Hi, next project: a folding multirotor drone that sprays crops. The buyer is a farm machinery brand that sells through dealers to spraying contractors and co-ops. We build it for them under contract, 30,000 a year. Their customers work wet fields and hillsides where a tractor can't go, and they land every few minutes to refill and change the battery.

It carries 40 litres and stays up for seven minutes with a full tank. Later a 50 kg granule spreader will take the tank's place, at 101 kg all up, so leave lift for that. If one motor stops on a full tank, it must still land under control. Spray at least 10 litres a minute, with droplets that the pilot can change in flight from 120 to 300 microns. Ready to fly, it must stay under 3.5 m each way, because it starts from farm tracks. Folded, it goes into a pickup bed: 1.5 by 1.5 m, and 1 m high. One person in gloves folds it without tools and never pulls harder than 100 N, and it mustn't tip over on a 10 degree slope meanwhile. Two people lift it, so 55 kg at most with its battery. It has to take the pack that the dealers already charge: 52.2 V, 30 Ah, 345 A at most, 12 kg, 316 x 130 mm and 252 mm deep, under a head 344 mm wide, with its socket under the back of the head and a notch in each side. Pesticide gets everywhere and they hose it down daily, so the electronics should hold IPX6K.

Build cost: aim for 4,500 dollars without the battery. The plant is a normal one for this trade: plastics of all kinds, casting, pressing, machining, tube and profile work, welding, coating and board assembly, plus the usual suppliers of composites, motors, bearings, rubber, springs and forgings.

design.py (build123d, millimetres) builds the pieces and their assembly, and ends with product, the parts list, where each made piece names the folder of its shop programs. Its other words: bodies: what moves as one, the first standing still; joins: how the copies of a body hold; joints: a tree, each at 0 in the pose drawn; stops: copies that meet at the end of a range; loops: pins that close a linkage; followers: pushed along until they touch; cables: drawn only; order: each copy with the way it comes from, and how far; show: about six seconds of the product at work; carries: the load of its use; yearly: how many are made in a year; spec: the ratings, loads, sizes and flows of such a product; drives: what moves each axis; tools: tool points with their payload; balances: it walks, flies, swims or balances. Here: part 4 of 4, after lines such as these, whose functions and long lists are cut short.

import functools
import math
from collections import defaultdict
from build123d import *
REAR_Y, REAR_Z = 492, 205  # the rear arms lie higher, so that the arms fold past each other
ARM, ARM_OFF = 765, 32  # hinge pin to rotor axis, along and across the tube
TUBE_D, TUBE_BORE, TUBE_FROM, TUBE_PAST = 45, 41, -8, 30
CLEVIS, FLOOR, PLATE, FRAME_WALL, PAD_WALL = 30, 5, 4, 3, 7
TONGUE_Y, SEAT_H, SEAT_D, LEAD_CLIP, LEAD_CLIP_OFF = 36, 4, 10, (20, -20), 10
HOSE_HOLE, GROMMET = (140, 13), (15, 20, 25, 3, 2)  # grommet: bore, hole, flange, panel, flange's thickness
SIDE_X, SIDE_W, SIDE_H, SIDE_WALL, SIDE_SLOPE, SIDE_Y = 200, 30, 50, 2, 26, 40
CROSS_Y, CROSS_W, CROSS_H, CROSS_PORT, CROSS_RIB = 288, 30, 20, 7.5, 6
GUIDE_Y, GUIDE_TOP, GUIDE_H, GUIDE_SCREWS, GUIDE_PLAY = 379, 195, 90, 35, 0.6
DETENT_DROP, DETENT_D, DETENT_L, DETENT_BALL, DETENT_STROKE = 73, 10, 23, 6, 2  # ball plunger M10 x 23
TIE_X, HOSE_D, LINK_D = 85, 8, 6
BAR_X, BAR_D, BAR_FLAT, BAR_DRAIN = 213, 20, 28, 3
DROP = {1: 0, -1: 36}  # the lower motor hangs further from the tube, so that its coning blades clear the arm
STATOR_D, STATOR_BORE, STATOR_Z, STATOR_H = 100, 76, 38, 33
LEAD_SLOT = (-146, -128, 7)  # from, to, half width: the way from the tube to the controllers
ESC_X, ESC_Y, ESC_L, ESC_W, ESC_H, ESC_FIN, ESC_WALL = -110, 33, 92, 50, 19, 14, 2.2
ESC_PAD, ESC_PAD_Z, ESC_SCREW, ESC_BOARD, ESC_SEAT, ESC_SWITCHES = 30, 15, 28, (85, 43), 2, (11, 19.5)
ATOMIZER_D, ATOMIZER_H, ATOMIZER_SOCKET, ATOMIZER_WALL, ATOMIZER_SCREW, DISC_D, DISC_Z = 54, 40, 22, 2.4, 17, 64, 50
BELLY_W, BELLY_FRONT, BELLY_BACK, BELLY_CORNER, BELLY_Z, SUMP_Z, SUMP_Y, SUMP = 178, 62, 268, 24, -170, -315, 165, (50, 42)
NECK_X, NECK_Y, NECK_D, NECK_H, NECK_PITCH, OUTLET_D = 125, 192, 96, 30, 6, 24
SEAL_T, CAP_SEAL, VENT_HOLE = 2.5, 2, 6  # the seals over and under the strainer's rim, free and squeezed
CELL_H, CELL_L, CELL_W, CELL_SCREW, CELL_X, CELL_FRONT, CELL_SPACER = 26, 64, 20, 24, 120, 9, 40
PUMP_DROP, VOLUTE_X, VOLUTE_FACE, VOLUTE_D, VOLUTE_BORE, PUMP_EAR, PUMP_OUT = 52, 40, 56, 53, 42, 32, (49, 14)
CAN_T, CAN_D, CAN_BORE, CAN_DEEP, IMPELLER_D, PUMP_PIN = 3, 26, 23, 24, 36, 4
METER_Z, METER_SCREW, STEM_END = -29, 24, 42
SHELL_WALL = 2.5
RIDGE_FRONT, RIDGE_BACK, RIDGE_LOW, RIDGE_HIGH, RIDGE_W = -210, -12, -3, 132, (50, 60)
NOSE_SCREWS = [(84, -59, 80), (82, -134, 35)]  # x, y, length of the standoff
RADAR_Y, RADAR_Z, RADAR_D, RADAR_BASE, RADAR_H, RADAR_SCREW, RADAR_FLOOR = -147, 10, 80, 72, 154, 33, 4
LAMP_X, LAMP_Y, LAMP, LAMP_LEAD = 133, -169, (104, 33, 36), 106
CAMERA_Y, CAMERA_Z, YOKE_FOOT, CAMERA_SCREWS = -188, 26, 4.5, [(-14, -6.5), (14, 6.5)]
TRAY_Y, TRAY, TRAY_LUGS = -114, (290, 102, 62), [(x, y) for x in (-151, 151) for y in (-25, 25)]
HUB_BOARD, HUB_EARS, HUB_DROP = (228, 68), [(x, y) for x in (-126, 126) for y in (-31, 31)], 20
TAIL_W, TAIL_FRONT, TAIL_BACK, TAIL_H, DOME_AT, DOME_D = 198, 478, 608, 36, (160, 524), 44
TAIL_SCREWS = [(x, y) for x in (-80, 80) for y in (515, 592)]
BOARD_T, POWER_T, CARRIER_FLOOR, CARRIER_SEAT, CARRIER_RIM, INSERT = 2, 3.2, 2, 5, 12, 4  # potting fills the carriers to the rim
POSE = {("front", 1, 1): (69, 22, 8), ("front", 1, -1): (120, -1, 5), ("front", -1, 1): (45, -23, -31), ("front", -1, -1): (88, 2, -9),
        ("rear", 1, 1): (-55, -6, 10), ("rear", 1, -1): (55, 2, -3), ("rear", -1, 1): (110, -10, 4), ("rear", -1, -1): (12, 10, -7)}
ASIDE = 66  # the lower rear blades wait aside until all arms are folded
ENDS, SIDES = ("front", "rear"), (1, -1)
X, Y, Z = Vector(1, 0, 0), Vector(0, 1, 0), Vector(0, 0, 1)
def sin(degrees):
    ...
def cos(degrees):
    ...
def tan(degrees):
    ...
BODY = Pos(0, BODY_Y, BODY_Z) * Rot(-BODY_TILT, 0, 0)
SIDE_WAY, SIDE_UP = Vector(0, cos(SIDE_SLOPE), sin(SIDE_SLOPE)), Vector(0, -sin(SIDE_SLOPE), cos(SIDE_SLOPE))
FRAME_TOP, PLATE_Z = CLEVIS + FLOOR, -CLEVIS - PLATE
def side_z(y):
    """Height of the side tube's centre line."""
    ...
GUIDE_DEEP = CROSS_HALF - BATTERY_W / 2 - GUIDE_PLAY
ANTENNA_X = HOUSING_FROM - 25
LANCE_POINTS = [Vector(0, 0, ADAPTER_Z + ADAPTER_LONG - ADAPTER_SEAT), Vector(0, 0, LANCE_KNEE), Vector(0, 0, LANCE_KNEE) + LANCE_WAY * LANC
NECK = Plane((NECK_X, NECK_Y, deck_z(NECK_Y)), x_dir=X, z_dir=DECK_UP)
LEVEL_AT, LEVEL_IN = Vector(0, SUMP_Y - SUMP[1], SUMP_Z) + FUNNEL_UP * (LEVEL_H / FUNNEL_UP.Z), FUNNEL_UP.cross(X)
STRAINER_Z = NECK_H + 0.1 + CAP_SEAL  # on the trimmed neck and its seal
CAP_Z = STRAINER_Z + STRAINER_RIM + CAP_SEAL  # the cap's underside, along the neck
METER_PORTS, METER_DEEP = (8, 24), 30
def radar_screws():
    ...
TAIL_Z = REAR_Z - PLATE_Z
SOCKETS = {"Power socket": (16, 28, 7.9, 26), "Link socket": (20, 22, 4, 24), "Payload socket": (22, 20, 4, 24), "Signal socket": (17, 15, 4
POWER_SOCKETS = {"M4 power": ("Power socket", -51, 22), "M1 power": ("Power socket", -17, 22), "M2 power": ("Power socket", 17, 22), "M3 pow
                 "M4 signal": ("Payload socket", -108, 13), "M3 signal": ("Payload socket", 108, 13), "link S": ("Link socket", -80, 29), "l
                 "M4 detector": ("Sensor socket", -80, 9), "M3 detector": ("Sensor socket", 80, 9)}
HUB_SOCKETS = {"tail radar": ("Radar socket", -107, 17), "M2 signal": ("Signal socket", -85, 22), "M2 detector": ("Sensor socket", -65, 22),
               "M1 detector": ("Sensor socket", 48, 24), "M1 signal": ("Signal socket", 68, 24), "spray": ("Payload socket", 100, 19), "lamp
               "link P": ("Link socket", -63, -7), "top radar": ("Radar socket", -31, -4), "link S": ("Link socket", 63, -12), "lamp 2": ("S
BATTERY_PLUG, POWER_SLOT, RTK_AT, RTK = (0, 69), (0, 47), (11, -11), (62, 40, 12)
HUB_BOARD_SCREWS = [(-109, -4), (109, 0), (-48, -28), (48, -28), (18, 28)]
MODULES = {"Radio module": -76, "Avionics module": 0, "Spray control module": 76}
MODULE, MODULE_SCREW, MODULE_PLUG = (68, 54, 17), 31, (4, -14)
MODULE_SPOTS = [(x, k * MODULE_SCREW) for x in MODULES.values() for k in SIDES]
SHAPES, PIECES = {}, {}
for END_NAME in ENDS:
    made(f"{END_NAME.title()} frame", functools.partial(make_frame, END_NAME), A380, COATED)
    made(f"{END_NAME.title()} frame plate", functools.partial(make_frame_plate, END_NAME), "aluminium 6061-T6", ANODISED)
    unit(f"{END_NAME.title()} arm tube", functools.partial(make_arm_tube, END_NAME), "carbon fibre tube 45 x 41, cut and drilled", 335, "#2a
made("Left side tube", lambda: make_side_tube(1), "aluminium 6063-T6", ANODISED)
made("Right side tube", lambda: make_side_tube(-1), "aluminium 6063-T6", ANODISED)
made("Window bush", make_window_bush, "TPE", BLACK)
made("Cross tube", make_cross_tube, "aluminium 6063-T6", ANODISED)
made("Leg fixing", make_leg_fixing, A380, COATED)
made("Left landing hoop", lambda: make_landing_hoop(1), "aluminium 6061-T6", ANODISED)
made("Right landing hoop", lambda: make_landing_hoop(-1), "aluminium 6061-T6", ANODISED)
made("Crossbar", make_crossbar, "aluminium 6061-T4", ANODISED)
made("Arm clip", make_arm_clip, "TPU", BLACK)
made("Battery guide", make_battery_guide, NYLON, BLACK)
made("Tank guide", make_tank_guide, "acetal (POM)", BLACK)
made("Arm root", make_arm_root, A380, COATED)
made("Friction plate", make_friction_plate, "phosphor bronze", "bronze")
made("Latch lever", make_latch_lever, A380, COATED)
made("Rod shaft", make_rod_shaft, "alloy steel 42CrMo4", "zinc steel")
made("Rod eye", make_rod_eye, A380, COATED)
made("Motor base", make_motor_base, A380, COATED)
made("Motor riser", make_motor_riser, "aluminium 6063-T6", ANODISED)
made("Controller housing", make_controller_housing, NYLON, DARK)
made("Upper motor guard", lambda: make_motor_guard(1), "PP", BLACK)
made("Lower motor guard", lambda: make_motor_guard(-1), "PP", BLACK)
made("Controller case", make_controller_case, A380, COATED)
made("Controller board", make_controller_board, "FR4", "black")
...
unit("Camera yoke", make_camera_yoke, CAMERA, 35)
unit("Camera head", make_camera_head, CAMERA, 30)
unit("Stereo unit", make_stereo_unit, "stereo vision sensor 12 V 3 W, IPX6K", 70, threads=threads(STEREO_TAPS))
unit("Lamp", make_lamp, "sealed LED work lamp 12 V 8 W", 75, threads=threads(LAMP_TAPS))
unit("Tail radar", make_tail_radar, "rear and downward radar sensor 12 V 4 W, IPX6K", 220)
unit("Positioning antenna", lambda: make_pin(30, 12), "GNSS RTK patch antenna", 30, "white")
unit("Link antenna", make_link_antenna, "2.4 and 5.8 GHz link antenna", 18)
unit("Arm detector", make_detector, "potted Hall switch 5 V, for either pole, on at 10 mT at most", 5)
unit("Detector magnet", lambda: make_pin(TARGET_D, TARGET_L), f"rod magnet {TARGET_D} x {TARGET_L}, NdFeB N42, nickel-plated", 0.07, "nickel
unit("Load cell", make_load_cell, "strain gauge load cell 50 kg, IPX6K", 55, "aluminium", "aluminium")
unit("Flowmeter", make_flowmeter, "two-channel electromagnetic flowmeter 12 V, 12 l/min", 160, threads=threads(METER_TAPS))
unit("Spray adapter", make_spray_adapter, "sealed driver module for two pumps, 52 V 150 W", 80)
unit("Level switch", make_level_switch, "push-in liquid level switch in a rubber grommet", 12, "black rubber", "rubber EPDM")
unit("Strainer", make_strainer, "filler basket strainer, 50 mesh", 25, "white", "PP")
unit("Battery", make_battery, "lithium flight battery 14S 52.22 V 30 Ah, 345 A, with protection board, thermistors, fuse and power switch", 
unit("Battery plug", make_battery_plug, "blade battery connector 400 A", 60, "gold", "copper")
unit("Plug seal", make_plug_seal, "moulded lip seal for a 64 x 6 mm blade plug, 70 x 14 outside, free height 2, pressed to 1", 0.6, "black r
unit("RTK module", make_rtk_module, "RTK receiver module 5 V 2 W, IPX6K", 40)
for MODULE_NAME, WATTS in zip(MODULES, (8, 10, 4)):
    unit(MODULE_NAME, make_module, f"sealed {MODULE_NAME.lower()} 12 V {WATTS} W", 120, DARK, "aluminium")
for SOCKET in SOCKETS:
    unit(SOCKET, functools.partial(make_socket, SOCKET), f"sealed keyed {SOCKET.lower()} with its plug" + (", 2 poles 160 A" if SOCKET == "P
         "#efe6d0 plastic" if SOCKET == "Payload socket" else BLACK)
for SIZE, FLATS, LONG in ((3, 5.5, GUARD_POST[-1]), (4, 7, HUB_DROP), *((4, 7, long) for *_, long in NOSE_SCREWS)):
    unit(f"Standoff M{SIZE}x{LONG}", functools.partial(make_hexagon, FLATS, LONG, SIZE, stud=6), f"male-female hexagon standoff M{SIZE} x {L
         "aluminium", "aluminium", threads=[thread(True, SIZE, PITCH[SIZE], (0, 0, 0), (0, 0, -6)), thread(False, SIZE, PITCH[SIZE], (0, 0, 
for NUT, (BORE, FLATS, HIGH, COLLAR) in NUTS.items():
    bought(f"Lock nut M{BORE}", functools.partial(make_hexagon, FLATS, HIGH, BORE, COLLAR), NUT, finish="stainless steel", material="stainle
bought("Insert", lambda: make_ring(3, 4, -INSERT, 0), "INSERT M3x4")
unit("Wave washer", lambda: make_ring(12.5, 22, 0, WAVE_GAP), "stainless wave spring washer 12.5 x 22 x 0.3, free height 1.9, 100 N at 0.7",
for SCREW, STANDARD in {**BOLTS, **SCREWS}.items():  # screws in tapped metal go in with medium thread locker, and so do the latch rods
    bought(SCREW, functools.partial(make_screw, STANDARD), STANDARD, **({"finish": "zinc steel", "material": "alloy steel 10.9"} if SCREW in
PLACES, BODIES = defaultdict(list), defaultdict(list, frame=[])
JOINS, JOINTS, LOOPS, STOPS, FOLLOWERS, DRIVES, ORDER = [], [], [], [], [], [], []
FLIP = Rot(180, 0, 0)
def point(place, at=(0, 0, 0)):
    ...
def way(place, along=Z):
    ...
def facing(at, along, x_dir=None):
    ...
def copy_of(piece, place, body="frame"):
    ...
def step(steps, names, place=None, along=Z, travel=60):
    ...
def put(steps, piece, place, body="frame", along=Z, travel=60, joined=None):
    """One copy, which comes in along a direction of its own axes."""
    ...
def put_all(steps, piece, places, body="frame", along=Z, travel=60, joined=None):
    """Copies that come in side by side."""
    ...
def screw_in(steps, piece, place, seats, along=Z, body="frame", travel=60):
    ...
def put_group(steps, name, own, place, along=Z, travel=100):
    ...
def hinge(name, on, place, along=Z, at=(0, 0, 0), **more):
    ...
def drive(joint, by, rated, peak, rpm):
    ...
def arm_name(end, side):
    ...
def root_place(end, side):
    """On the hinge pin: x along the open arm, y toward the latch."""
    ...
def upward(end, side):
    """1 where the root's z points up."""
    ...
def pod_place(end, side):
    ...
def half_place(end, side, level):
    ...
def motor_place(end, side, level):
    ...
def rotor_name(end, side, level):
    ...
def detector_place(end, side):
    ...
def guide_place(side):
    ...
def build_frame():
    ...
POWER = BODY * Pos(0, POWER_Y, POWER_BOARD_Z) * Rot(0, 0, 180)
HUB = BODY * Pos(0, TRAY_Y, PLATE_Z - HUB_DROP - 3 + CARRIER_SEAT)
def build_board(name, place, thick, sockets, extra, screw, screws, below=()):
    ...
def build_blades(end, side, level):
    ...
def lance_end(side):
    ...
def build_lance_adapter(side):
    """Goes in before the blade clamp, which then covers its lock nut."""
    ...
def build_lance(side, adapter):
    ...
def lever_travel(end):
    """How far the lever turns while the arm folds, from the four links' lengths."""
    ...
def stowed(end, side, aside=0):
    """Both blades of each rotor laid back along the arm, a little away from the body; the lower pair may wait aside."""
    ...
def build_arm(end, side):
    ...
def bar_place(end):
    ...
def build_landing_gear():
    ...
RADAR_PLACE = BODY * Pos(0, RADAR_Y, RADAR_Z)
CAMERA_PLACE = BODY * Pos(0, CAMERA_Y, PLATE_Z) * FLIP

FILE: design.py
def build_nose():
    stereo = BODY * Pos(0, RIDGE_FRONT + 20, -CLEVIS)
    put(ORDER, "Stereo unit", stereo)
    screw_in(ORDER, "Screw M3x8", stereo, [(k * 30, 0, -PLATE) for k in SIDES], -Z)
    for side in SIDES:
        lamp = BODY * Pos(side * LAMP_X, LAMP_Y, -CLEVIS)
        put(ORDER, "Lamp", lamp)
        screw_in(ORDER, "Screw M3x8", lamp, [(k * 35, 0, -PLATE) for k in SIDES], -Z)
    camera = [copy_of("Camera yoke", CAMERA_PLACE), copy_of("Camera head", CAMERA_PLACE, "camera")]
    step(ORDER, camera, CAMERA_PLACE)
    screw_in(ORDER, "Screw M3x8", CAMERA_PLACE, [(x, y, YOKE_FOOT) for x, y in CAMERA_SCREWS])
    hinge("camera", "frame", CAMERA_PLACE, X, (0, 0, CAMERA_Z), range=[-15, 90])
    drive("camera", camera, 0.02, 0.04, 15)
    screw_in(ORDER, f"Standoff M4x{HUB_DROP}", BODY, [(x, TRAY_Y + y, PLATE_Z) for x, y in HUB_EARS], -Z)
    own = build_board("Cable board", HUB, BOARD_T, HUB_SOCKETS, ("RTK module", *RTK_AT), "Screw M3x6", HUB_BOARD_SCREWS, MODULE_SPOTS)
    for name, x in MODULES.items():
        module = HUB * Pos(x, 0, -CARRIER_SEAT) * FLIP
        put(own, name, module)
        screw_in(own, "Screw M3x6", module, [(0, k * MODULE_SCREW, 2) for k in SIDES])
    put_group(ORDER, "avionics", own, HUB, -Z)
    screw_in(ORDER, "Screw M4x10", HUB, [(x, y, -CARRIER_SEAT) for x, y in HUB_EARS], -Z)
    tray = BODY * Pos(0, TRAY_Y, PLATE_Z) * FLIP
    put(ORDER, "Nose tray", tray, travel=80)
    screw_in(ORDER, "Screw M3x6", tray, [(x, y, 3) for x, y in TRAY_LUGS], travel=80)
    for x, y, long in NOSE_SCREWS:
        screw_in(ORDER, f"Standoff M4x{long}", BODY, [(side * x, y, -CLEVIS) for side in SIDES])
    put(ORDER, "Cable clip", BODY * Pos(*LEAD_CLIP, FRAME_TOP))
    screw_in(ORDER, "Screw M4x10", BODY, [(*LEAD_CLIP, FRAME_TOP + 2.4)])
    put_all(ORDER, "Cell spacer", [BODY * Pos(k * CELL_SCREW, CELL_FRONT, FRAME_TOP) for k in SIDES])
    cell = BODY * Pos(0, CELL_FRONT, FRAME_TOP + CELL_SPACER) * Rot(0, 0, 180)
    own = []
    put(own, "Nose cover", BODY)
    radar = [copy_of("Radar base", RADAR_PLACE), copy_of("Radar antenna", RADAR_PLACE, "radar")]
    step(own, radar, RADAR_PLACE, travel=130)
    screw_in(own, "Screw M3x10", BODY, [(x, y, RADAR_Z - RADAR_FLOOR) for x, y in radar_screws()], -Z)
    put(own, "Radome", RADAR_PLACE, travel=100, joined=(radar[0], "glue"))
    put_group(ORDER, "nose", own, BODY, travel=130)
    screw_in(ORDER, "Screw M4x10", BODY, [(side * x, y, long - CLEVIS + SHELL_WALL) for x, y, long in NOSE_SCREWS for side in SIDES])
    put(ORDER, "Load cell", cell)
    screw_in(ORDER, "Front cell screw", cell, [(k * CELL_SCREW, 0, 6) for k in SIDES], travel=70)
    hinge("radar", "frame", RADAR_PLACE)
    drive("radar", radar, 0.04, 0.08, 900)


def antenna_place(side):
    return BODY * Pos(side * DOME_AT[0], DOME_AT[1], TAIL_Z + TAIL_H + 13 - SHELL_WALL - 12)


def build_tail():
    own = []
    cover = put(own, "Tail cover", BODY)
    put_all(own, "Positioning antenna", [antenna_place(side) for side in SIDES], along=-Z, joined=(cover, "glue"))
    put_group(ORDER, "tail", own, BODY)
    screw_in(ORDER, "Screw M3x6", BODY, [(x, y, TAIL_Z + SHELL_WALL) for x, y in TAIL_SCREWS])


PUMPS = BODY * Pos(0, SUMP_Y, SUMP_Z - PUMP_DROP)
METER = PUMPS * facing((0, 1.5, METER_Z), Y, X)
ADAPTER = PUMPS * facing((0, -1.5, METER_Z), -Y, X)


def pump_place(side):
    return PUMPS * facing((side * VOLUTE_FACE, 0, 0), X * side, Z)

def build_tank():
    own = []
    tank = put(own, "Tank", BODY, "tank")
    pumps = put(own, "Pump body", PUMPS, "tank", -Z, joined=(tank, "weld"))
    put_all(own, "Hose union", [PUMPS * facing((side * PUMP_OUT[0], STEM_END, PUMP_OUT[1]), Y) for side in SIDES], "tank", travel=30, joined=(pumps, "press"))  # held by its collet
    put(own, "Level switch", BODY * facing(LEVEL_AT, LEVEL_IN), "tank", -Z, joined=(tank, "snap"))
    for side in SIDES:
        place, name, head, wheel = pump_place(side), f"{'left' if side > 0 else 'right'} pump", [], []
        can = put(head, "Pump can", place, "tank")
        put(head, "Pump seal", place * Pos(0, 0, -0.8), "tank", -Z)
        impeller = put(wheel, "Impeller", place, name)
        magnet = put(wheel, "Pump magnet", place, name, joined=(impeller, "glue"))
        put_group(head, name + " impeller", wheel, place, -Z)
        put(head, "Pump spindle", place, "tank", -Z, joined=(can, "press"))
        put_group(own, name, head, place)
        motor = put(own, "Pump drive", place, "tank")
        screw_in(own, "Pump screw", place, [(k * PUMP_EAR, 0, CAN_T + 3) for k in SIDES], body="tank", travel=25)
        hinge(name, "tank", place, -Z * side)
        drive(name, [motor, magnet], 0.06, 0.1, 9500)
    put(own, "Flowmeter", METER, "tank")
    put(own, "Spray adapter", ADAPTER, "tank")
    screw_in(own, "Screw M3x14", ADAPTER, [(k * METER_SCREW, 0, 4.5) for k in SIDES], body="tank")
    neck = BODY * NECK.location
    sieve = []
    strainer = put(sieve, "Strainer", neck * Pos(0, 0, STRAINER_Z), "tank")
    put(sieve, "Strainer seal", neck * Pos(0, 0, STRAINER_Z - CAP_SEAL), "tank", -Z, 100, (strainer, "press"))
    put_group(own, "sieve", sieve, neck, travel=110)
    put_group(ORDER, "spray tank", own, BODY, travel=700)
    cap = []
    put(cap, "Tank cap", neck * Pos(0, 0, CAP_Z), "cap")
    put(cap, "Cap seal", neck * Pos(0, 0, CAP_Z - CAP_SEAL), "cap", -Z, joined=("Tank cap-1", "press"))
    put(cap, "Tank vent", neck * Pos(0, 0, CAP_Z), "cap", travel=20, joined=("Tank cap-1", "snap"))
    put_group(ORDER, "filler cap", cap, neck, travel=24)
    ORDER[-1].update(lead=NECK_PITCH, at=point(neck))
    # The two hoses and the spray lead are pulled out of their ports before the tank is lifted.
    JOINTS.append({"name": "tank", "type": "slide", "on": "frame", "moves": "tank", "at": point(BODY, (0, SUMP_Y, 100)), "axis": way(BODY), "range": [0, 700], "comes_out": True, "lifts_off": True})
    JOINTS.append({"name": "cap", "type": "screw", "on": "tank", "moves": "cap", "at": point(neck), "axis": way(neck), "pitch": NECK_PITCH, "range": [0, 1440], "comes_out": True})
    put(ORDER, "Battery", BODY * Pos(0, GUIDE_Y, GUIDE_TOP), "battery", travel=420)
    JOINTS.append({"name": "battery", "type": "slide", "on": "frame", "moves": "battery", "at": point(BODY, (0, GUIDE_Y, GUIDE_TOP)), "axis": way(BODY), "range": [0, 420], "comes_out": True, "lifts_off": True})
    for side in SIDES:
        name, place = f"{'left' if side > 0 else 'right'} detent", guide_place(side) * Pos(0, -DETENT_DROP, GUIDE_DEEP)
        ball = copy_of("Detent ball", place, name)
        plunger = copy_of("Detent body", place)
        step(ORDER, [plunger, ball], place, -Z, 35)
        JOINS.append([plunger, f"Battery guide-{SIDES.index(side) + 1}", "glue"])  # screwed in flush, and locked with a thread locker for plastics
        JOINTS.append({"name": name, "type": "slide", "on": "frame", "moves": name, "at": point(place), "axis": way(place, -Z), "range": [0, DETENT_STROKE]})
        FOLLOWERS.append({"joint": name, "between": [ball, "Battery-1"], "toward": -1})


CORNERS = [(end, side) for end in ENDS for side in SIDES]
build_frame()
for CORNER in CORNERS:
    build_arm(*CORNER)
build_landing_gear()
build_nose()
build_tail()
LANCE_ADAPTERS = {side: build_lance_adapter(side) for side in SIDES}
for CORNER in CORNERS:
    for LEVEL in SIDES:
        build_blades(*CORNER, LEVEL)
for SIDE in SIDES:
    build_lance(SIDE, LANCE_ADAPTERS[SIDE])
build_tank()


# ---------------------------------------------------------------- cables and hoses

CABLES = []
SHEATH, HOSE = "black rubber", "#d9d9cf plastic"
TRUNK_D, BRANCH_D, PHASE_D, SIGNAL_D, LEAD_D, COAX_D = 11, 8, 4.5, 4, 3, 2.5
CORE_D, CORE_GAP = 1.8, 2.5  # single cores of 0.75 mm2 feed the atomizers
SLACK_FROM, SLACK_STEP, SLACK_R = 45, 21, 15
POWER_PAD, PHASE_PAD = -140, -81
PHASES = [(-13, 5, -29, 33.5), (0, 11.5, -34.5, 28), (13, 18, -38.5, 22.5)]  # height on the board and in the guard, and place on the winding
SPLICE = Vector(-190, 0, -2.5)  # in the pod: where an arm's harness divides


def via(place, *points, body="frame"):
    return [(body, (place * Pos(Vector(p))).position) for p in points]


def sided(side, *points):
    """Points in the body's axes, given for the left side."""
    return via(BODY, *((side * x, y, z) for x, y, z in points))


def cable(d, *runs, finish=SHEATH):
    """A cable through corner points, each corner rounded as widely as its two straights allow, up to three and a half diameters."""
    bodies, points = zip(*(spot for run in runs for spot in run))
    ways = [(b - a).normalized() for a, b in zip(points, points[1:])]
    bends = [0, *(tan(a.get_angle(b) / 2) for a, b in zip(ways, ways[1:])), 0]
    room = [0.98 * (b - a).length / max(p + q, 1e-6) for a, b, p, q in zip(points, points[1:], bends, bends[1:])]
    through = [(bodies[0], points[0], ways[0])]
    for n in range(1, len(points) - 1):
        reach = bends[n] * min(3.5 * d, room[n - 1], room[n])
        if reach > 0.3:
            through += [(bodies[n], points[n] - ways[n - 1] * reach, ways[n - 1]), (bodies[n], points[n] + ways[n] * reach, ways[n])]
    through.append((bodies[-1], points[-1], ways[-1]))
    CABLES.append({"d": d, "finish": finish, "through": [[body, [round(v, 2) for v in at], [round(v, 4) for v in along]] for body, at, along in through]})


def hub_plug(name, rise):
    """From a plug on the cable board straight up to a height in the body."""
    kind, x, y = HUB_SOCKETS[name]
    top = via(HUB, (x, y, BOARD_T + SOCKETS[kind][3]))
    return top + via(BODY, (x, TRAY_Y + y, rise))


def power_plug(name, dx, dy, dz):
    """A place by a plug on the power board: outward, to the tail, and over its top."""
    kind, x, y = POWER_SOCKETS[name]
    return via(POWER, (x + math.copysign(1, x) * dx, y - dy, POWER_T + SOCKETS[kind][3] + dz))


def to_front_hinge(side, z):
    """From the nose round the end of the front frame's wall."""
    return sided(side, (146, -66, z), (150, -12, z))


def along_side(side, dx, at_ends, inside):
    """Rearward through a side tube: outward of its centre line, and over it at the windows and between them."""
    lane = [(SIDE_Y - 16, at_ends), (SIDE_Y + 14, at_ends), (SIDE_Y + 70, inside), (REAR_Y - SIDE_Y - 70, inside), (REAR_Y - SIDE_Y - 14, at_ends), (REAR_Y - SIDE_Y + 16, at_ends)]
    return via(BODY, *(Vector(side * (SIDE_X + dx), y, side_z(y)) + SIDE_UP * over for y, over in lane))


def along_arm(end, side, start, across, over):
    """Past the hinge into the root, and down the tube in three loose turns, which give the slack for folding."""
    root, z, lane = root_place(end, side), upward(end, side) * over, []
    r, angle = math.hypot(across, z), math.degrees(math.atan2(z, across))
    for n in range(21):
        out = r + (SLACK_R - r) * min(n, 20 - n, 3) / 3
        lane.append((SLACK_FROM + n * SLACK_STEP, ARM_OFF + out * cos(angle + 54 * n), out * sin(angle + 54 * n)))
    return via(root, (start, ARM_OFF + across, z)) + via(root, *lane, body=arm_name(end, side) + " arm")


def wire_pod(end, side, trunk, signal):
    arm, pod, board = arm_name(end, side) + " arm", pod_place(end, side), ESC_Y + ESC_SEAT
    cable(TRUNK_D, trunk, via(pod, SPLICE - X * 40, SPLICE, body=arm))
    cable(SIGNAL_D, signal, via(pod, (SPLICE.X, 0, 9), (-150, 0, 9), (LEAD_SLOT[1], 4, 3), (LEAD_SLOT[1], board, 3), body=arm))
    cable(SIGNAL_D, via(pod, (LEAD_SLOT[1], board, -2.5), (LEAD_SLOT[1], -board, -2.5), body=arm))
    for level in SIDES:
        cable(BRANCH_D, via(pod, SPLICE, (POWER_PAD, 0, SPLICE.Z), (POWER_PAD, level * board, SPLICE.Z), body=arm))
        for start, z, x, y in PHASES:
            cable(PHASE_D, via(half_place(end, side, level), (PHASE_PAD, board - PHASE_D / 2, start), (-68, 29.5, (start + z) / 2), (-54, 29.5, z), (x, y, z), (x, y, STATOR_Z - 4 + DROP[level]), body=arm))


def wire_side(side):
    front, rear, link, lamp = ("M2", "M3", "link P", "lamp 1") if side < 0 else ("M1", "M4", "link S", "lamp 2")
    over = TRUNK_D / 2
    wire_pod("front", side, power_plug(front + " power", 0, 7, over) + sided(side, (112, 521, 218.7), (198, 499, 220.5)) + along_side(side, -2.5, -5, -7.7)[-2:0:-1]
             + sided(side, (197.5, 37, -5)) + along_arm("front", side, -15, -1, -5), hub_plug(front + " signal", 8) + to_front_hinge(side, 8) + along_arm("front", side, -34, 3, 10))
    wire_pod("rear", side, power_plug(rear + " power", 0, -7, over) + sided(side, (104, 508, 218.7), (146, 498, 204)) + along_arm("rear", side, -27, -1, 1),
             power_plug(rear + " signal", 11, 0, -8) + sided(side, (142, 526, 202), (166, 503, 212)) + along_arm("rear", side, -22, 6, 9))
    cable(LINK_D, hub_plug(link, -2), to_front_hinge(side, -2), sided(side, (160, 6, -2), (205, 6, -4)), along_side(side, 6.3, -2, -7.5)[1:-1],
          sided(side, (206, 484, 212), (170, 506, 186), (120, 508, 196)), power_plug(link, 10, -2, -12))
    cable(COAX_D, via(HUB, (RTK_AT[0] + side * 22, RTK_AT[1], BOARD_T + RTK[2]), (RTK_AT[0] + side * 22, RTK_AT[1], 50)), to_front_hinge(side, 3), sided(side, (170, 10, 3), (196, 14, -2)),
          along_side(side, -2, 8, 15)[1:-1], sided(side, (190, 470, 219), (186, 496, 228), (140, 530, 228), (DOME_AT[0] - 8, DOME_AT[1] + 2, TAIL_Z + TAIL_H - 1.5)))
    radio, y = MODULES["Radio module"] - MODULE[0] / 2 + 0.3, TRAY_Y + side * 4
    cable(COAX_D, via(BODY, (radio, y, -64), (-130, y, -64), (-130, y, -42), (-108, y, -42), (-108, y, -8)), to_front_hinge(side, -8), along_arm("front", side, -34, 10, -2),
          via(pod_place("front", side), (ANTENNA_X - 50, 0, -13), (ANTENNA_X, 0, -13), (ANTENNA_X, 0, -TUBE_D / 2), body=arm_name("front", side) + " arm"))
    cable(COAX_D, hub_plug(front + " detector", -18), to_front_hinge(side, -22), sided(side, (170, 12, -22)), via(detector_place("front", side), (4, 0, 8)))
    cable(COAX_D, power_plug(rear + " detector", 0, 2, 0), sided(side, (80, 532, 229), (140, 526, 231), (186, 500, 228)), via(detector_place("rear", side), (8.5, -side * 5, 8)))
    cable(LEAD_D, hub_plug(lamp, -18), sided(side, (LAMP_LEAD, LAMP_Y + LAMP[1] / 2, -18)))
    cable(LEAD_D, sided(side, (CELL_X + CELL_L / 2, CROSS_Y, 146), (175, CROSS_Y - 2, 151), (200, CROSS_Y - 12, 150), (200, 80, side_z(80) + 30), (174, 56, 40), (160, 52, 28), (138, 33, 28), (126, 30, 42),
                        (50, -30, 42), (40, -76, 42)), hub_plug("load cells", 0)[::-1])
    pod, lower, tip, arm = pod_place("rear", side), motor_place("rear", side, -1), lance_end(side), arm_name("rear", side) + " arm"
    hole_x, hole_y = HOSE_HOLE[0] - 2, REAR_Y + HOSE_HOLE[1] - 1.5
    tied = via(bar_place("rear"), *((side * (TIE_X + dx), 0, -(BAR_D + HOSE_D) / 2) for dx in (-45, 45)))
    cable(HOSE_D, via(METER, (side * METER_PORTS[0], 0, METER_DEEP + 12), (side * METER_PORTS[0], 0, 90)), tied, sided(side, (hole_x, hole_y, 60), (hole_x, hole_y, 194)), along_arm("rear", side, -23, 1, -12),
          via(pod, (-120, 1.3, -13), (-60, 1.3, 9), (0, 1.3, 9), body=arm), via(lower, LANCE_POINTS[1] - Y * 1.3, body=arm), via(tip, (0, 0, ATOMIZER_WALL - 14), body=arm), finish=HOSE)
    for d, k, in_spindle, at_motor in ((COAX_D, 0, 4.1, 5.7), *((CORE_D, k, 3.7, 5.2) for k in SIDES)):  # the atomizer's bus lead between its two supply cores
        gap = k * CORE_GAP
        cable(d, power_plug(rear + " signal", 11, -5, gap - 14), sided(side, (146, 520, gap + 197), (168, 508, gap + 199)), along_arm("rear", side, -22, -side * (9 + 1.5 * k), 2 * k - 8),
              via(pod, (-120, -6, gap - 12), (-60, -in_spindle, gap + 4), (gap, -in_spindle, gap + 4), body=arm), via(lower, LANCE_POINTS[1] + Vector(gap, in_spindle), body=arm),
              via(tip, (at_motor, -gap, -40), (at_motor, -gap, ATOMIZER_WALL), body=arm))
    outlet, inlet = Vector(side * PUMP_OUT[0], STEM_END + 22, PUMP_OUT[1]), Vector(side * METER_PORTS[1], METER_DEEP + 13.5, METER_Z)
    cable(HOSE_D, via(PUMPS, outlet, (outlet.X, outlet.Y + 26, outlet.Z), (inlet.X, outlet.Y + 26, inlet.Z), inlet, body="tank"), finish=HOSE)
    cable(SIGNAL_D, via(PUMPS, (side * 36, -14, -34), (side * 110, -14, -42), (side * 110, -7, -19.8), body="tank"))


def wire_middle():
    cable(SIGNAL_D, via(RADAR_PLACE, (0, 0, 0), (0, 0, -18)), hub_plug("top radar", -8)[::-1])
    cable(SIGNAL_D, hub_plug("tail radar", 14), to_front_hinge(-1, 14), sided(-1, (172, 12, 14), (201, 12, -4)), along_side(-1, 1, 7, 16)[1:-1],
          sided(-1, (203, 476, 216), (184, 503, 186), (HOSE_HOLE[0] + 3, REAR_Y + HOSE_HOLE[1] + 3, 192), (HOSE_HOLE[0] + 3, REAR_Y + HOSE_HOLE[1] + 3, 145), (80, 562, 145), (42.2, 562, 145)))
    cable(LEAD_D, via(BODY, (-10, CELL_FRONT, FRAME_TOP + CELL_SPACER), (-10, CELL_FRONT, 44), (-10, -62, 44)), hub_plug("load cells", 0)[::-1])
    front = TRAY_Y - MODULE[1] / 2 + 0.3
    cable(LEAD_D, via(BODY, (-20, RIDGE_FRONT + 32, -22), (-20, -156, -22), (-20, -156, -65), (-20, front, -65)))
    cable(COAX_D, via(BODY, (21, CAMERA_Y + 7.5, -56), (21, -169, -56), (32, -169, -18), (16, -156, -18), (16, -156, -65), (16, front, -65)))
    cable(LINK_D, via(ADAPTER, (0, 0, 28), (0, 0, 70)), via(BODY, (22, 44, -215), *((LEAD_CLIP[0] - LEAD_CLIP_OFF, y, FRAME_TOP + 4.2) for y in (44, -66))), hub_plug("spray", 20)[::-1])
    cable(LEAD_D, via(BODY, LEVEL_AT - LEVEL_IN * 12, LEVEL_AT - LEVEL_IN * 26, body="tank"), via(ADAPTER, (-14, 0, 56), (-14, 0, 20), body="tank"))


for SIDE in SIDES:
    wire_side(SIDE)
wire_middle()


def copies(piece):
    shape = SHAPES[piece]()
    return [place * shape for place in PLACES[piece]]


ROTORS = [rotor_name(*corner, level) for corner in CORNERS for level in SIDES]
SPRAY = ["left pump", "right pump", "rear left atomizer", "rear right atomizer", "radar"]
STRAIGHT = {f"{rotor_name(*key)} blade {n + 1}": -fold for key, (_, *folds) in POSE.items() for n, fold in enumerate(folds)}
FLOWN = 1080
LIFT = {1: 200, -1: 135}  # newtons wanted of an upper and a lower rotor, at 1600 rpm: 1.35 times 101 kg; the battery's full current gives about 7% less


def parked(aside):
    return {joint: value + FLOWN * (joint in ROTORS) for end, side in CORNERS for joint, value in stowed(end, side, aside * (end == "rear")).items()}


def folded(end):
    return {arm_name(end, side) + " latch": lever_travel(end) for side in SIDES}


if __name__ == "__main__":
    assembly = Compound(children=[
        *copies("Front frame"),  # Front frame
        *copies("Front frame plate"),  # Front frame plate
        *copies("Front arm tube"),  # Front arm tube
        *copies("Rear frame"),  # Rear frame
        *copies("Rear frame plate"),  # Rear frame plate
        *copies("Rear arm tube"),  # Rear arm tube
        *copies("Left side tube"),  # Left side tube
        *copies("Right side tube"),  # Right side tube
        *copies("Window bush"),  # Window bush
        *copies("Cross tube"),  # Cross tube
        *copies("Leg fixing"),  # Leg fixing
        *copies("Left landing hoop"),  # Left landing hoop
        *copies("Right landing hoop"),  # Right landing hoop
        *copies("Crossbar"),  # Crossbar
        *copies("Arm clip"),  # Arm clip
        *copies("Battery guide"),  # Battery guide
        *copies("Tank guide"),  # Tank guide
        *copies("Arm root"),  # Arm root
        *copies("Friction plate"),  # Friction plate
        *copies("Latch lever"),  # Latch lever
        *copies("Rod shaft"),  # Rod shaft
        *copies("Rod eye"),  # Rod eye
        *copies("Motor base"),  # Motor base
        *copies("Motor riser"),  # Motor riser
        *copies("Controller housing"),  # Controller housing
        *copies("Upper motor guard"),  # Upper motor guard
        *copies("Lower motor guard"),  # Lower motor guard
        *copies("Controller case"),  # Controller case
        *copies("Controller board"),  # Controller board
        *copies("Stator carrier"),  # Stator carrier
        *copies("Spindle"),  # Spindle
        *copies("Bell"),  # Bell
        *copies("Bearing spacer"),  # Bearing spacer
        *copies("Motor cover"),  # Motor cover
        *copies("Blade clamp"),  # Blade clamp
        *copies("Hub cap"),  # Hub cap
        *copies("Blade gasket"),  # Blade gasket
        *copies("Blade bush"),  # Blade bush
        *copies("Blade CCW"),  # Blade CCW
        *copies("Blade CW"),  # Blade CW
        *copies("Lance adapter"),  # Lance adapter
        *copies("Lance"),  # Lance
        *copies("Atomizer housing"),  # Atomizer housing
        *copies("Atomizer disc"),  # Atomizer disc
        *copies("Tank"),  # Tank
        *copies("Tank cap"),  # Tank cap
        *copies("Cap seal"),  # Cap seal
        *copies("Strainer seal"),  # Strainer seal
        *copies("Pump body"),  # Pump body
        *copies("Pump can"),  # Pump can
        *copies("Pump spindle"),  # Pump spindle
        *copies("Impeller"),  # Impeller
        *copies("Nose cover"),  # Nose cover
        *copies("Nose tray"),  # Nose tray
        *copies("Radome"),  # Radome
        *copies("Tail cover"),  # Tail cover
        *copies("Power board"),  # Power board
        *copies("Power board carrier"),  # Power board carrier
        *copies("Cable board"),  # Cable board
        *copies("Cable board carrier"),  # Cable board carrier
        *copies("Stator"),  # Stator
        *copies("Magnet ring"),  # Magnet ring
        *copies("Bearing inner ring"),  # Bearing inner ring
        *copies("Bearing outer ring"),  # Bearing outer ring
        *copies("Circlip"),  # Circlip
        *copies("Latch rod"),  # Latch rod
        *copies("Rod nut"),  # Rod nut
        *copies("Lever bush"),  # Lever bush
        *copies("Rod bush"),  # Rod bush
        *copies("Crush sleeve"),  # Crush sleeve
        *copies("Leg sleeve"),  # Leg sleeve
        *copies("Cell spacer"),  # Cell spacer
        *copies("Grommet"),  # Grommet
        *copies("Cable tie"),  # Cable tie
        *copies("Cable clip"),  # Cable clip
        *copies("Lance nut"),  # Lance nut
        *copies("Stop pin"),  # Stop pin
        *copies("Detent body"),  # Detent body
        *copies("Detent ball"),  # Detent ball
        *copies("Hose union"),  # Hose union
        *copies("Tank vent"),  # Tank vent
        *copies("Pump seal"),  # Pump seal
        *copies("Pump drive"),  # Pump drive
        *copies("Pump magnet"),  # Pump magnet
        *copies("Atomizer motor"),  # Atomizer motor
        *copies("Atomizer shaft"),  # Atomizer shaft
        *copies("Radar base"),  # Radar base
        *copies("Radar antenna"),  # Radar antenna
        *copies("Camera yoke"),  # Camera yoke
        *copies("Camera head"),  # Camera head
        *copies("Stereo unit"),  # Stereo unit
        *copies("Lamp"),  # Lamp
        *copies("Tail radar"),  # Tail radar
        *copies("Positioning antenna"),  # Positioning antenna
        *copies("Link antenna"),  # Link antenna
        *copies("Arm detector"),  # Arm detector
        *copies("Detector magnet"),  # Detector magnet
        *copies("Load cell"),  # Load cell
        *copies("Flowmeter"),  # Flowmeter
        *copies("Spray adapter"),  # Spray adapter
        *copies("Level switch"),  # Level switch
        *copies("Strainer"),  # Strainer
        *copies("Battery"),  # Battery
        *copies("Battery plug"),  # Battery plug
        *copies("Plug seal"),  # Plug seal
        *copies("RTK module"),  # RTK module
        *copies("Radio module"),  # Radio module
        *copies("Avionics module"),  # Avionics module
        *copies("Spray control module"),  # Spray control module
        *copies("Power socket"),  # Power socket
        *copies("Link socket"),  # Link socket
        *copies("Payload socket"),  # Payload socket
        *copies("Signal socket"),  # Signal socket
        *copies("Sensor socket"),  # Sensor socket
        *copies("Radar socket"),  # Radar socket
        *copies("Standoff M3x35"),  # Standoff M3x35
        *copies("Standoff M4x20"),  # Standoff M4x20
        *copies("Standoff M4x80"),  # Standoff M4x80
        *copies("Standoff M4x35"),  # Standoff M4x35
        *copies("Lock nut M5"),  # Lock nut M5
        *copies("Lock nut M6"),  # Lock nut M6
        *copies("Lock nut M8"),  # Lock nut M8
        *copies("Insert"),  # Insert
        *copies("Wave washer"),  # Wave washer
        *copies("Hinge bolt"),  # Hinge bolt
        *copies("Blade bolt"),  # Blade bolt
        *copies("Rod bolt"),  # Rod bolt
        *copies("Pad screw"),  # Pad screw
        *copies("Side tube screw"),  # Side tube screw
        *copies("Upper motor screw"),  # Upper motor screw
        *copies("Lower motor screw"),  # Lower motor screw
        *copies("Lever screw"),  # Lever screw
        *copies("Leg bolt"),  # Leg bolt
        *copies("Crossbar bolt"),  # Crossbar bolt
        *copies("Cross tube screw"),  # Cross tube screw
        *copies("Front cell screw"),  # Front cell screw
        *copies("Pump screw"),  # Pump screw
        *copies("Screw M4x8"),  # Screw M4x8
        *copies("Screw M4x10"),  # Screw M4x10
        *copies("Screw M4x12"),  # Screw M4x12
        *copies("Screw M3x6"),  # Screw M3x6
        *copies("Screw M3x8"),  # Screw M3x8
        *copies("Screw M3x10"),  # Screw M3x10
        *copies("Screw M3x14"),  # Screw M3x14
    ])

product = {
    "name": "Coaxial agricultural spraying drone, 40 litres",
    "yearly": 30000,
    "pieces": PIECES,
    "bodies": dict(BODIES),
    "joins": JOINS,
    "joints": JOINTS,
    "loops": LOOPS,
    "stops": STOPS,
    "followers": FOLLOWERS,
    "drives": DRIVES,
    "tools": [{"on": "Tank-1", "at": point(BODY, (0, SUMP_Y, 40)), "payload_kg": 40}],
    "balances": True,
    # Rails. 52.22 V, 345 A: the battery, behind its own fuse, protection board and power switch, through the blade plug to the power board.
    #   12 V, 6 A and 5 V, 2 A: step-down converters on the cable board, which takes 52 V (60 V from a full battery) through link P.
    # Rotors, 77 A peak each, 345 A together: each has a controller board in its pod, with three phase leads; an arm's harness brings 52 V from the power sockets
    #   M1 to M4 (160 A), and its signal lead the CAN bus. They run sensorless and have no brakes.
    # Pumps, 2 x 1.5 A, flowmeter and level switch: the spray adapter on the tank, on the spray lead (52 V, CAN) from the spray control module.
    # Atomizers, 2 x 4.8 A behind 7 A fuses: their own drivers, on two 0.75 mm2 cores (52 V) and a CAN lead from the rear signal sockets, through the lower spindles and the lances.
    # Radars, lamps, stereo unit, camera (12 V), load cells and arm detectors (5 V): a lead each to the cable board or the avionics module;
    #   the rear detectors go by the power board and link S. Antennas: coaxial leads to the RTK and radio modules.
    # Stop: the controller's command cuts the drives over the bus, and the battery's switch cuts every rail.
    "cables": CABLES,
    "order": ORDER,
    "show": [{"move": {**STRAIGHT, **dict.fromkeys(ROTORS, 120), "camera": 40}, "seconds": 0.7},
             {"move": {**dict.fromkeys(ROTORS, FLOWN - 90), **dict.fromkeys(SPRAY, FLOWN), "camera": 80}, "seconds": 2.3, "steady": True},
             {"move": {**parked(ASIDE), "camera": 0}, "seconds": 1},
             {"move": folded("front"), "seconds": 1}, {"move": folded("rear"), "seconds": 1}, {"move": parked(0), "seconds": 0.4}],
    "carries": [{"on": ["Tank-1"], "newtons": 400}],  # 40 litres
    "spec": {"grams": 50300,  # 38.3 kg with the potting, and a battery of 12
             "volts": 52.22, "watts": 11000, "run_hours": 0.12, "ip": 6,  # IPX6K, to be tested on the potted boards, the battery plug's seal and the radome's joint; the plug still needs a cap, and the flowmeter, pump drives and antennas a rating
             "loads": [{"on": f"Blade clamp-{n + 1}", "newtons": LIFT[level], "way": way(pod_place(*corner))} for n, (corner, level) in enumerate((c, k) for c in CORNERS for k in SIDES)],
             "flows": [{"of": "water", "bar": 1.5, "in": point(BODY, (0, SUMP_Y, SUMP_Z + 20)), "out": point(PUMPS, (side * PUMP_OUT[0], 40, PUMP_OUT[1])), "bore": 4.5} for side in SIDES]},
}
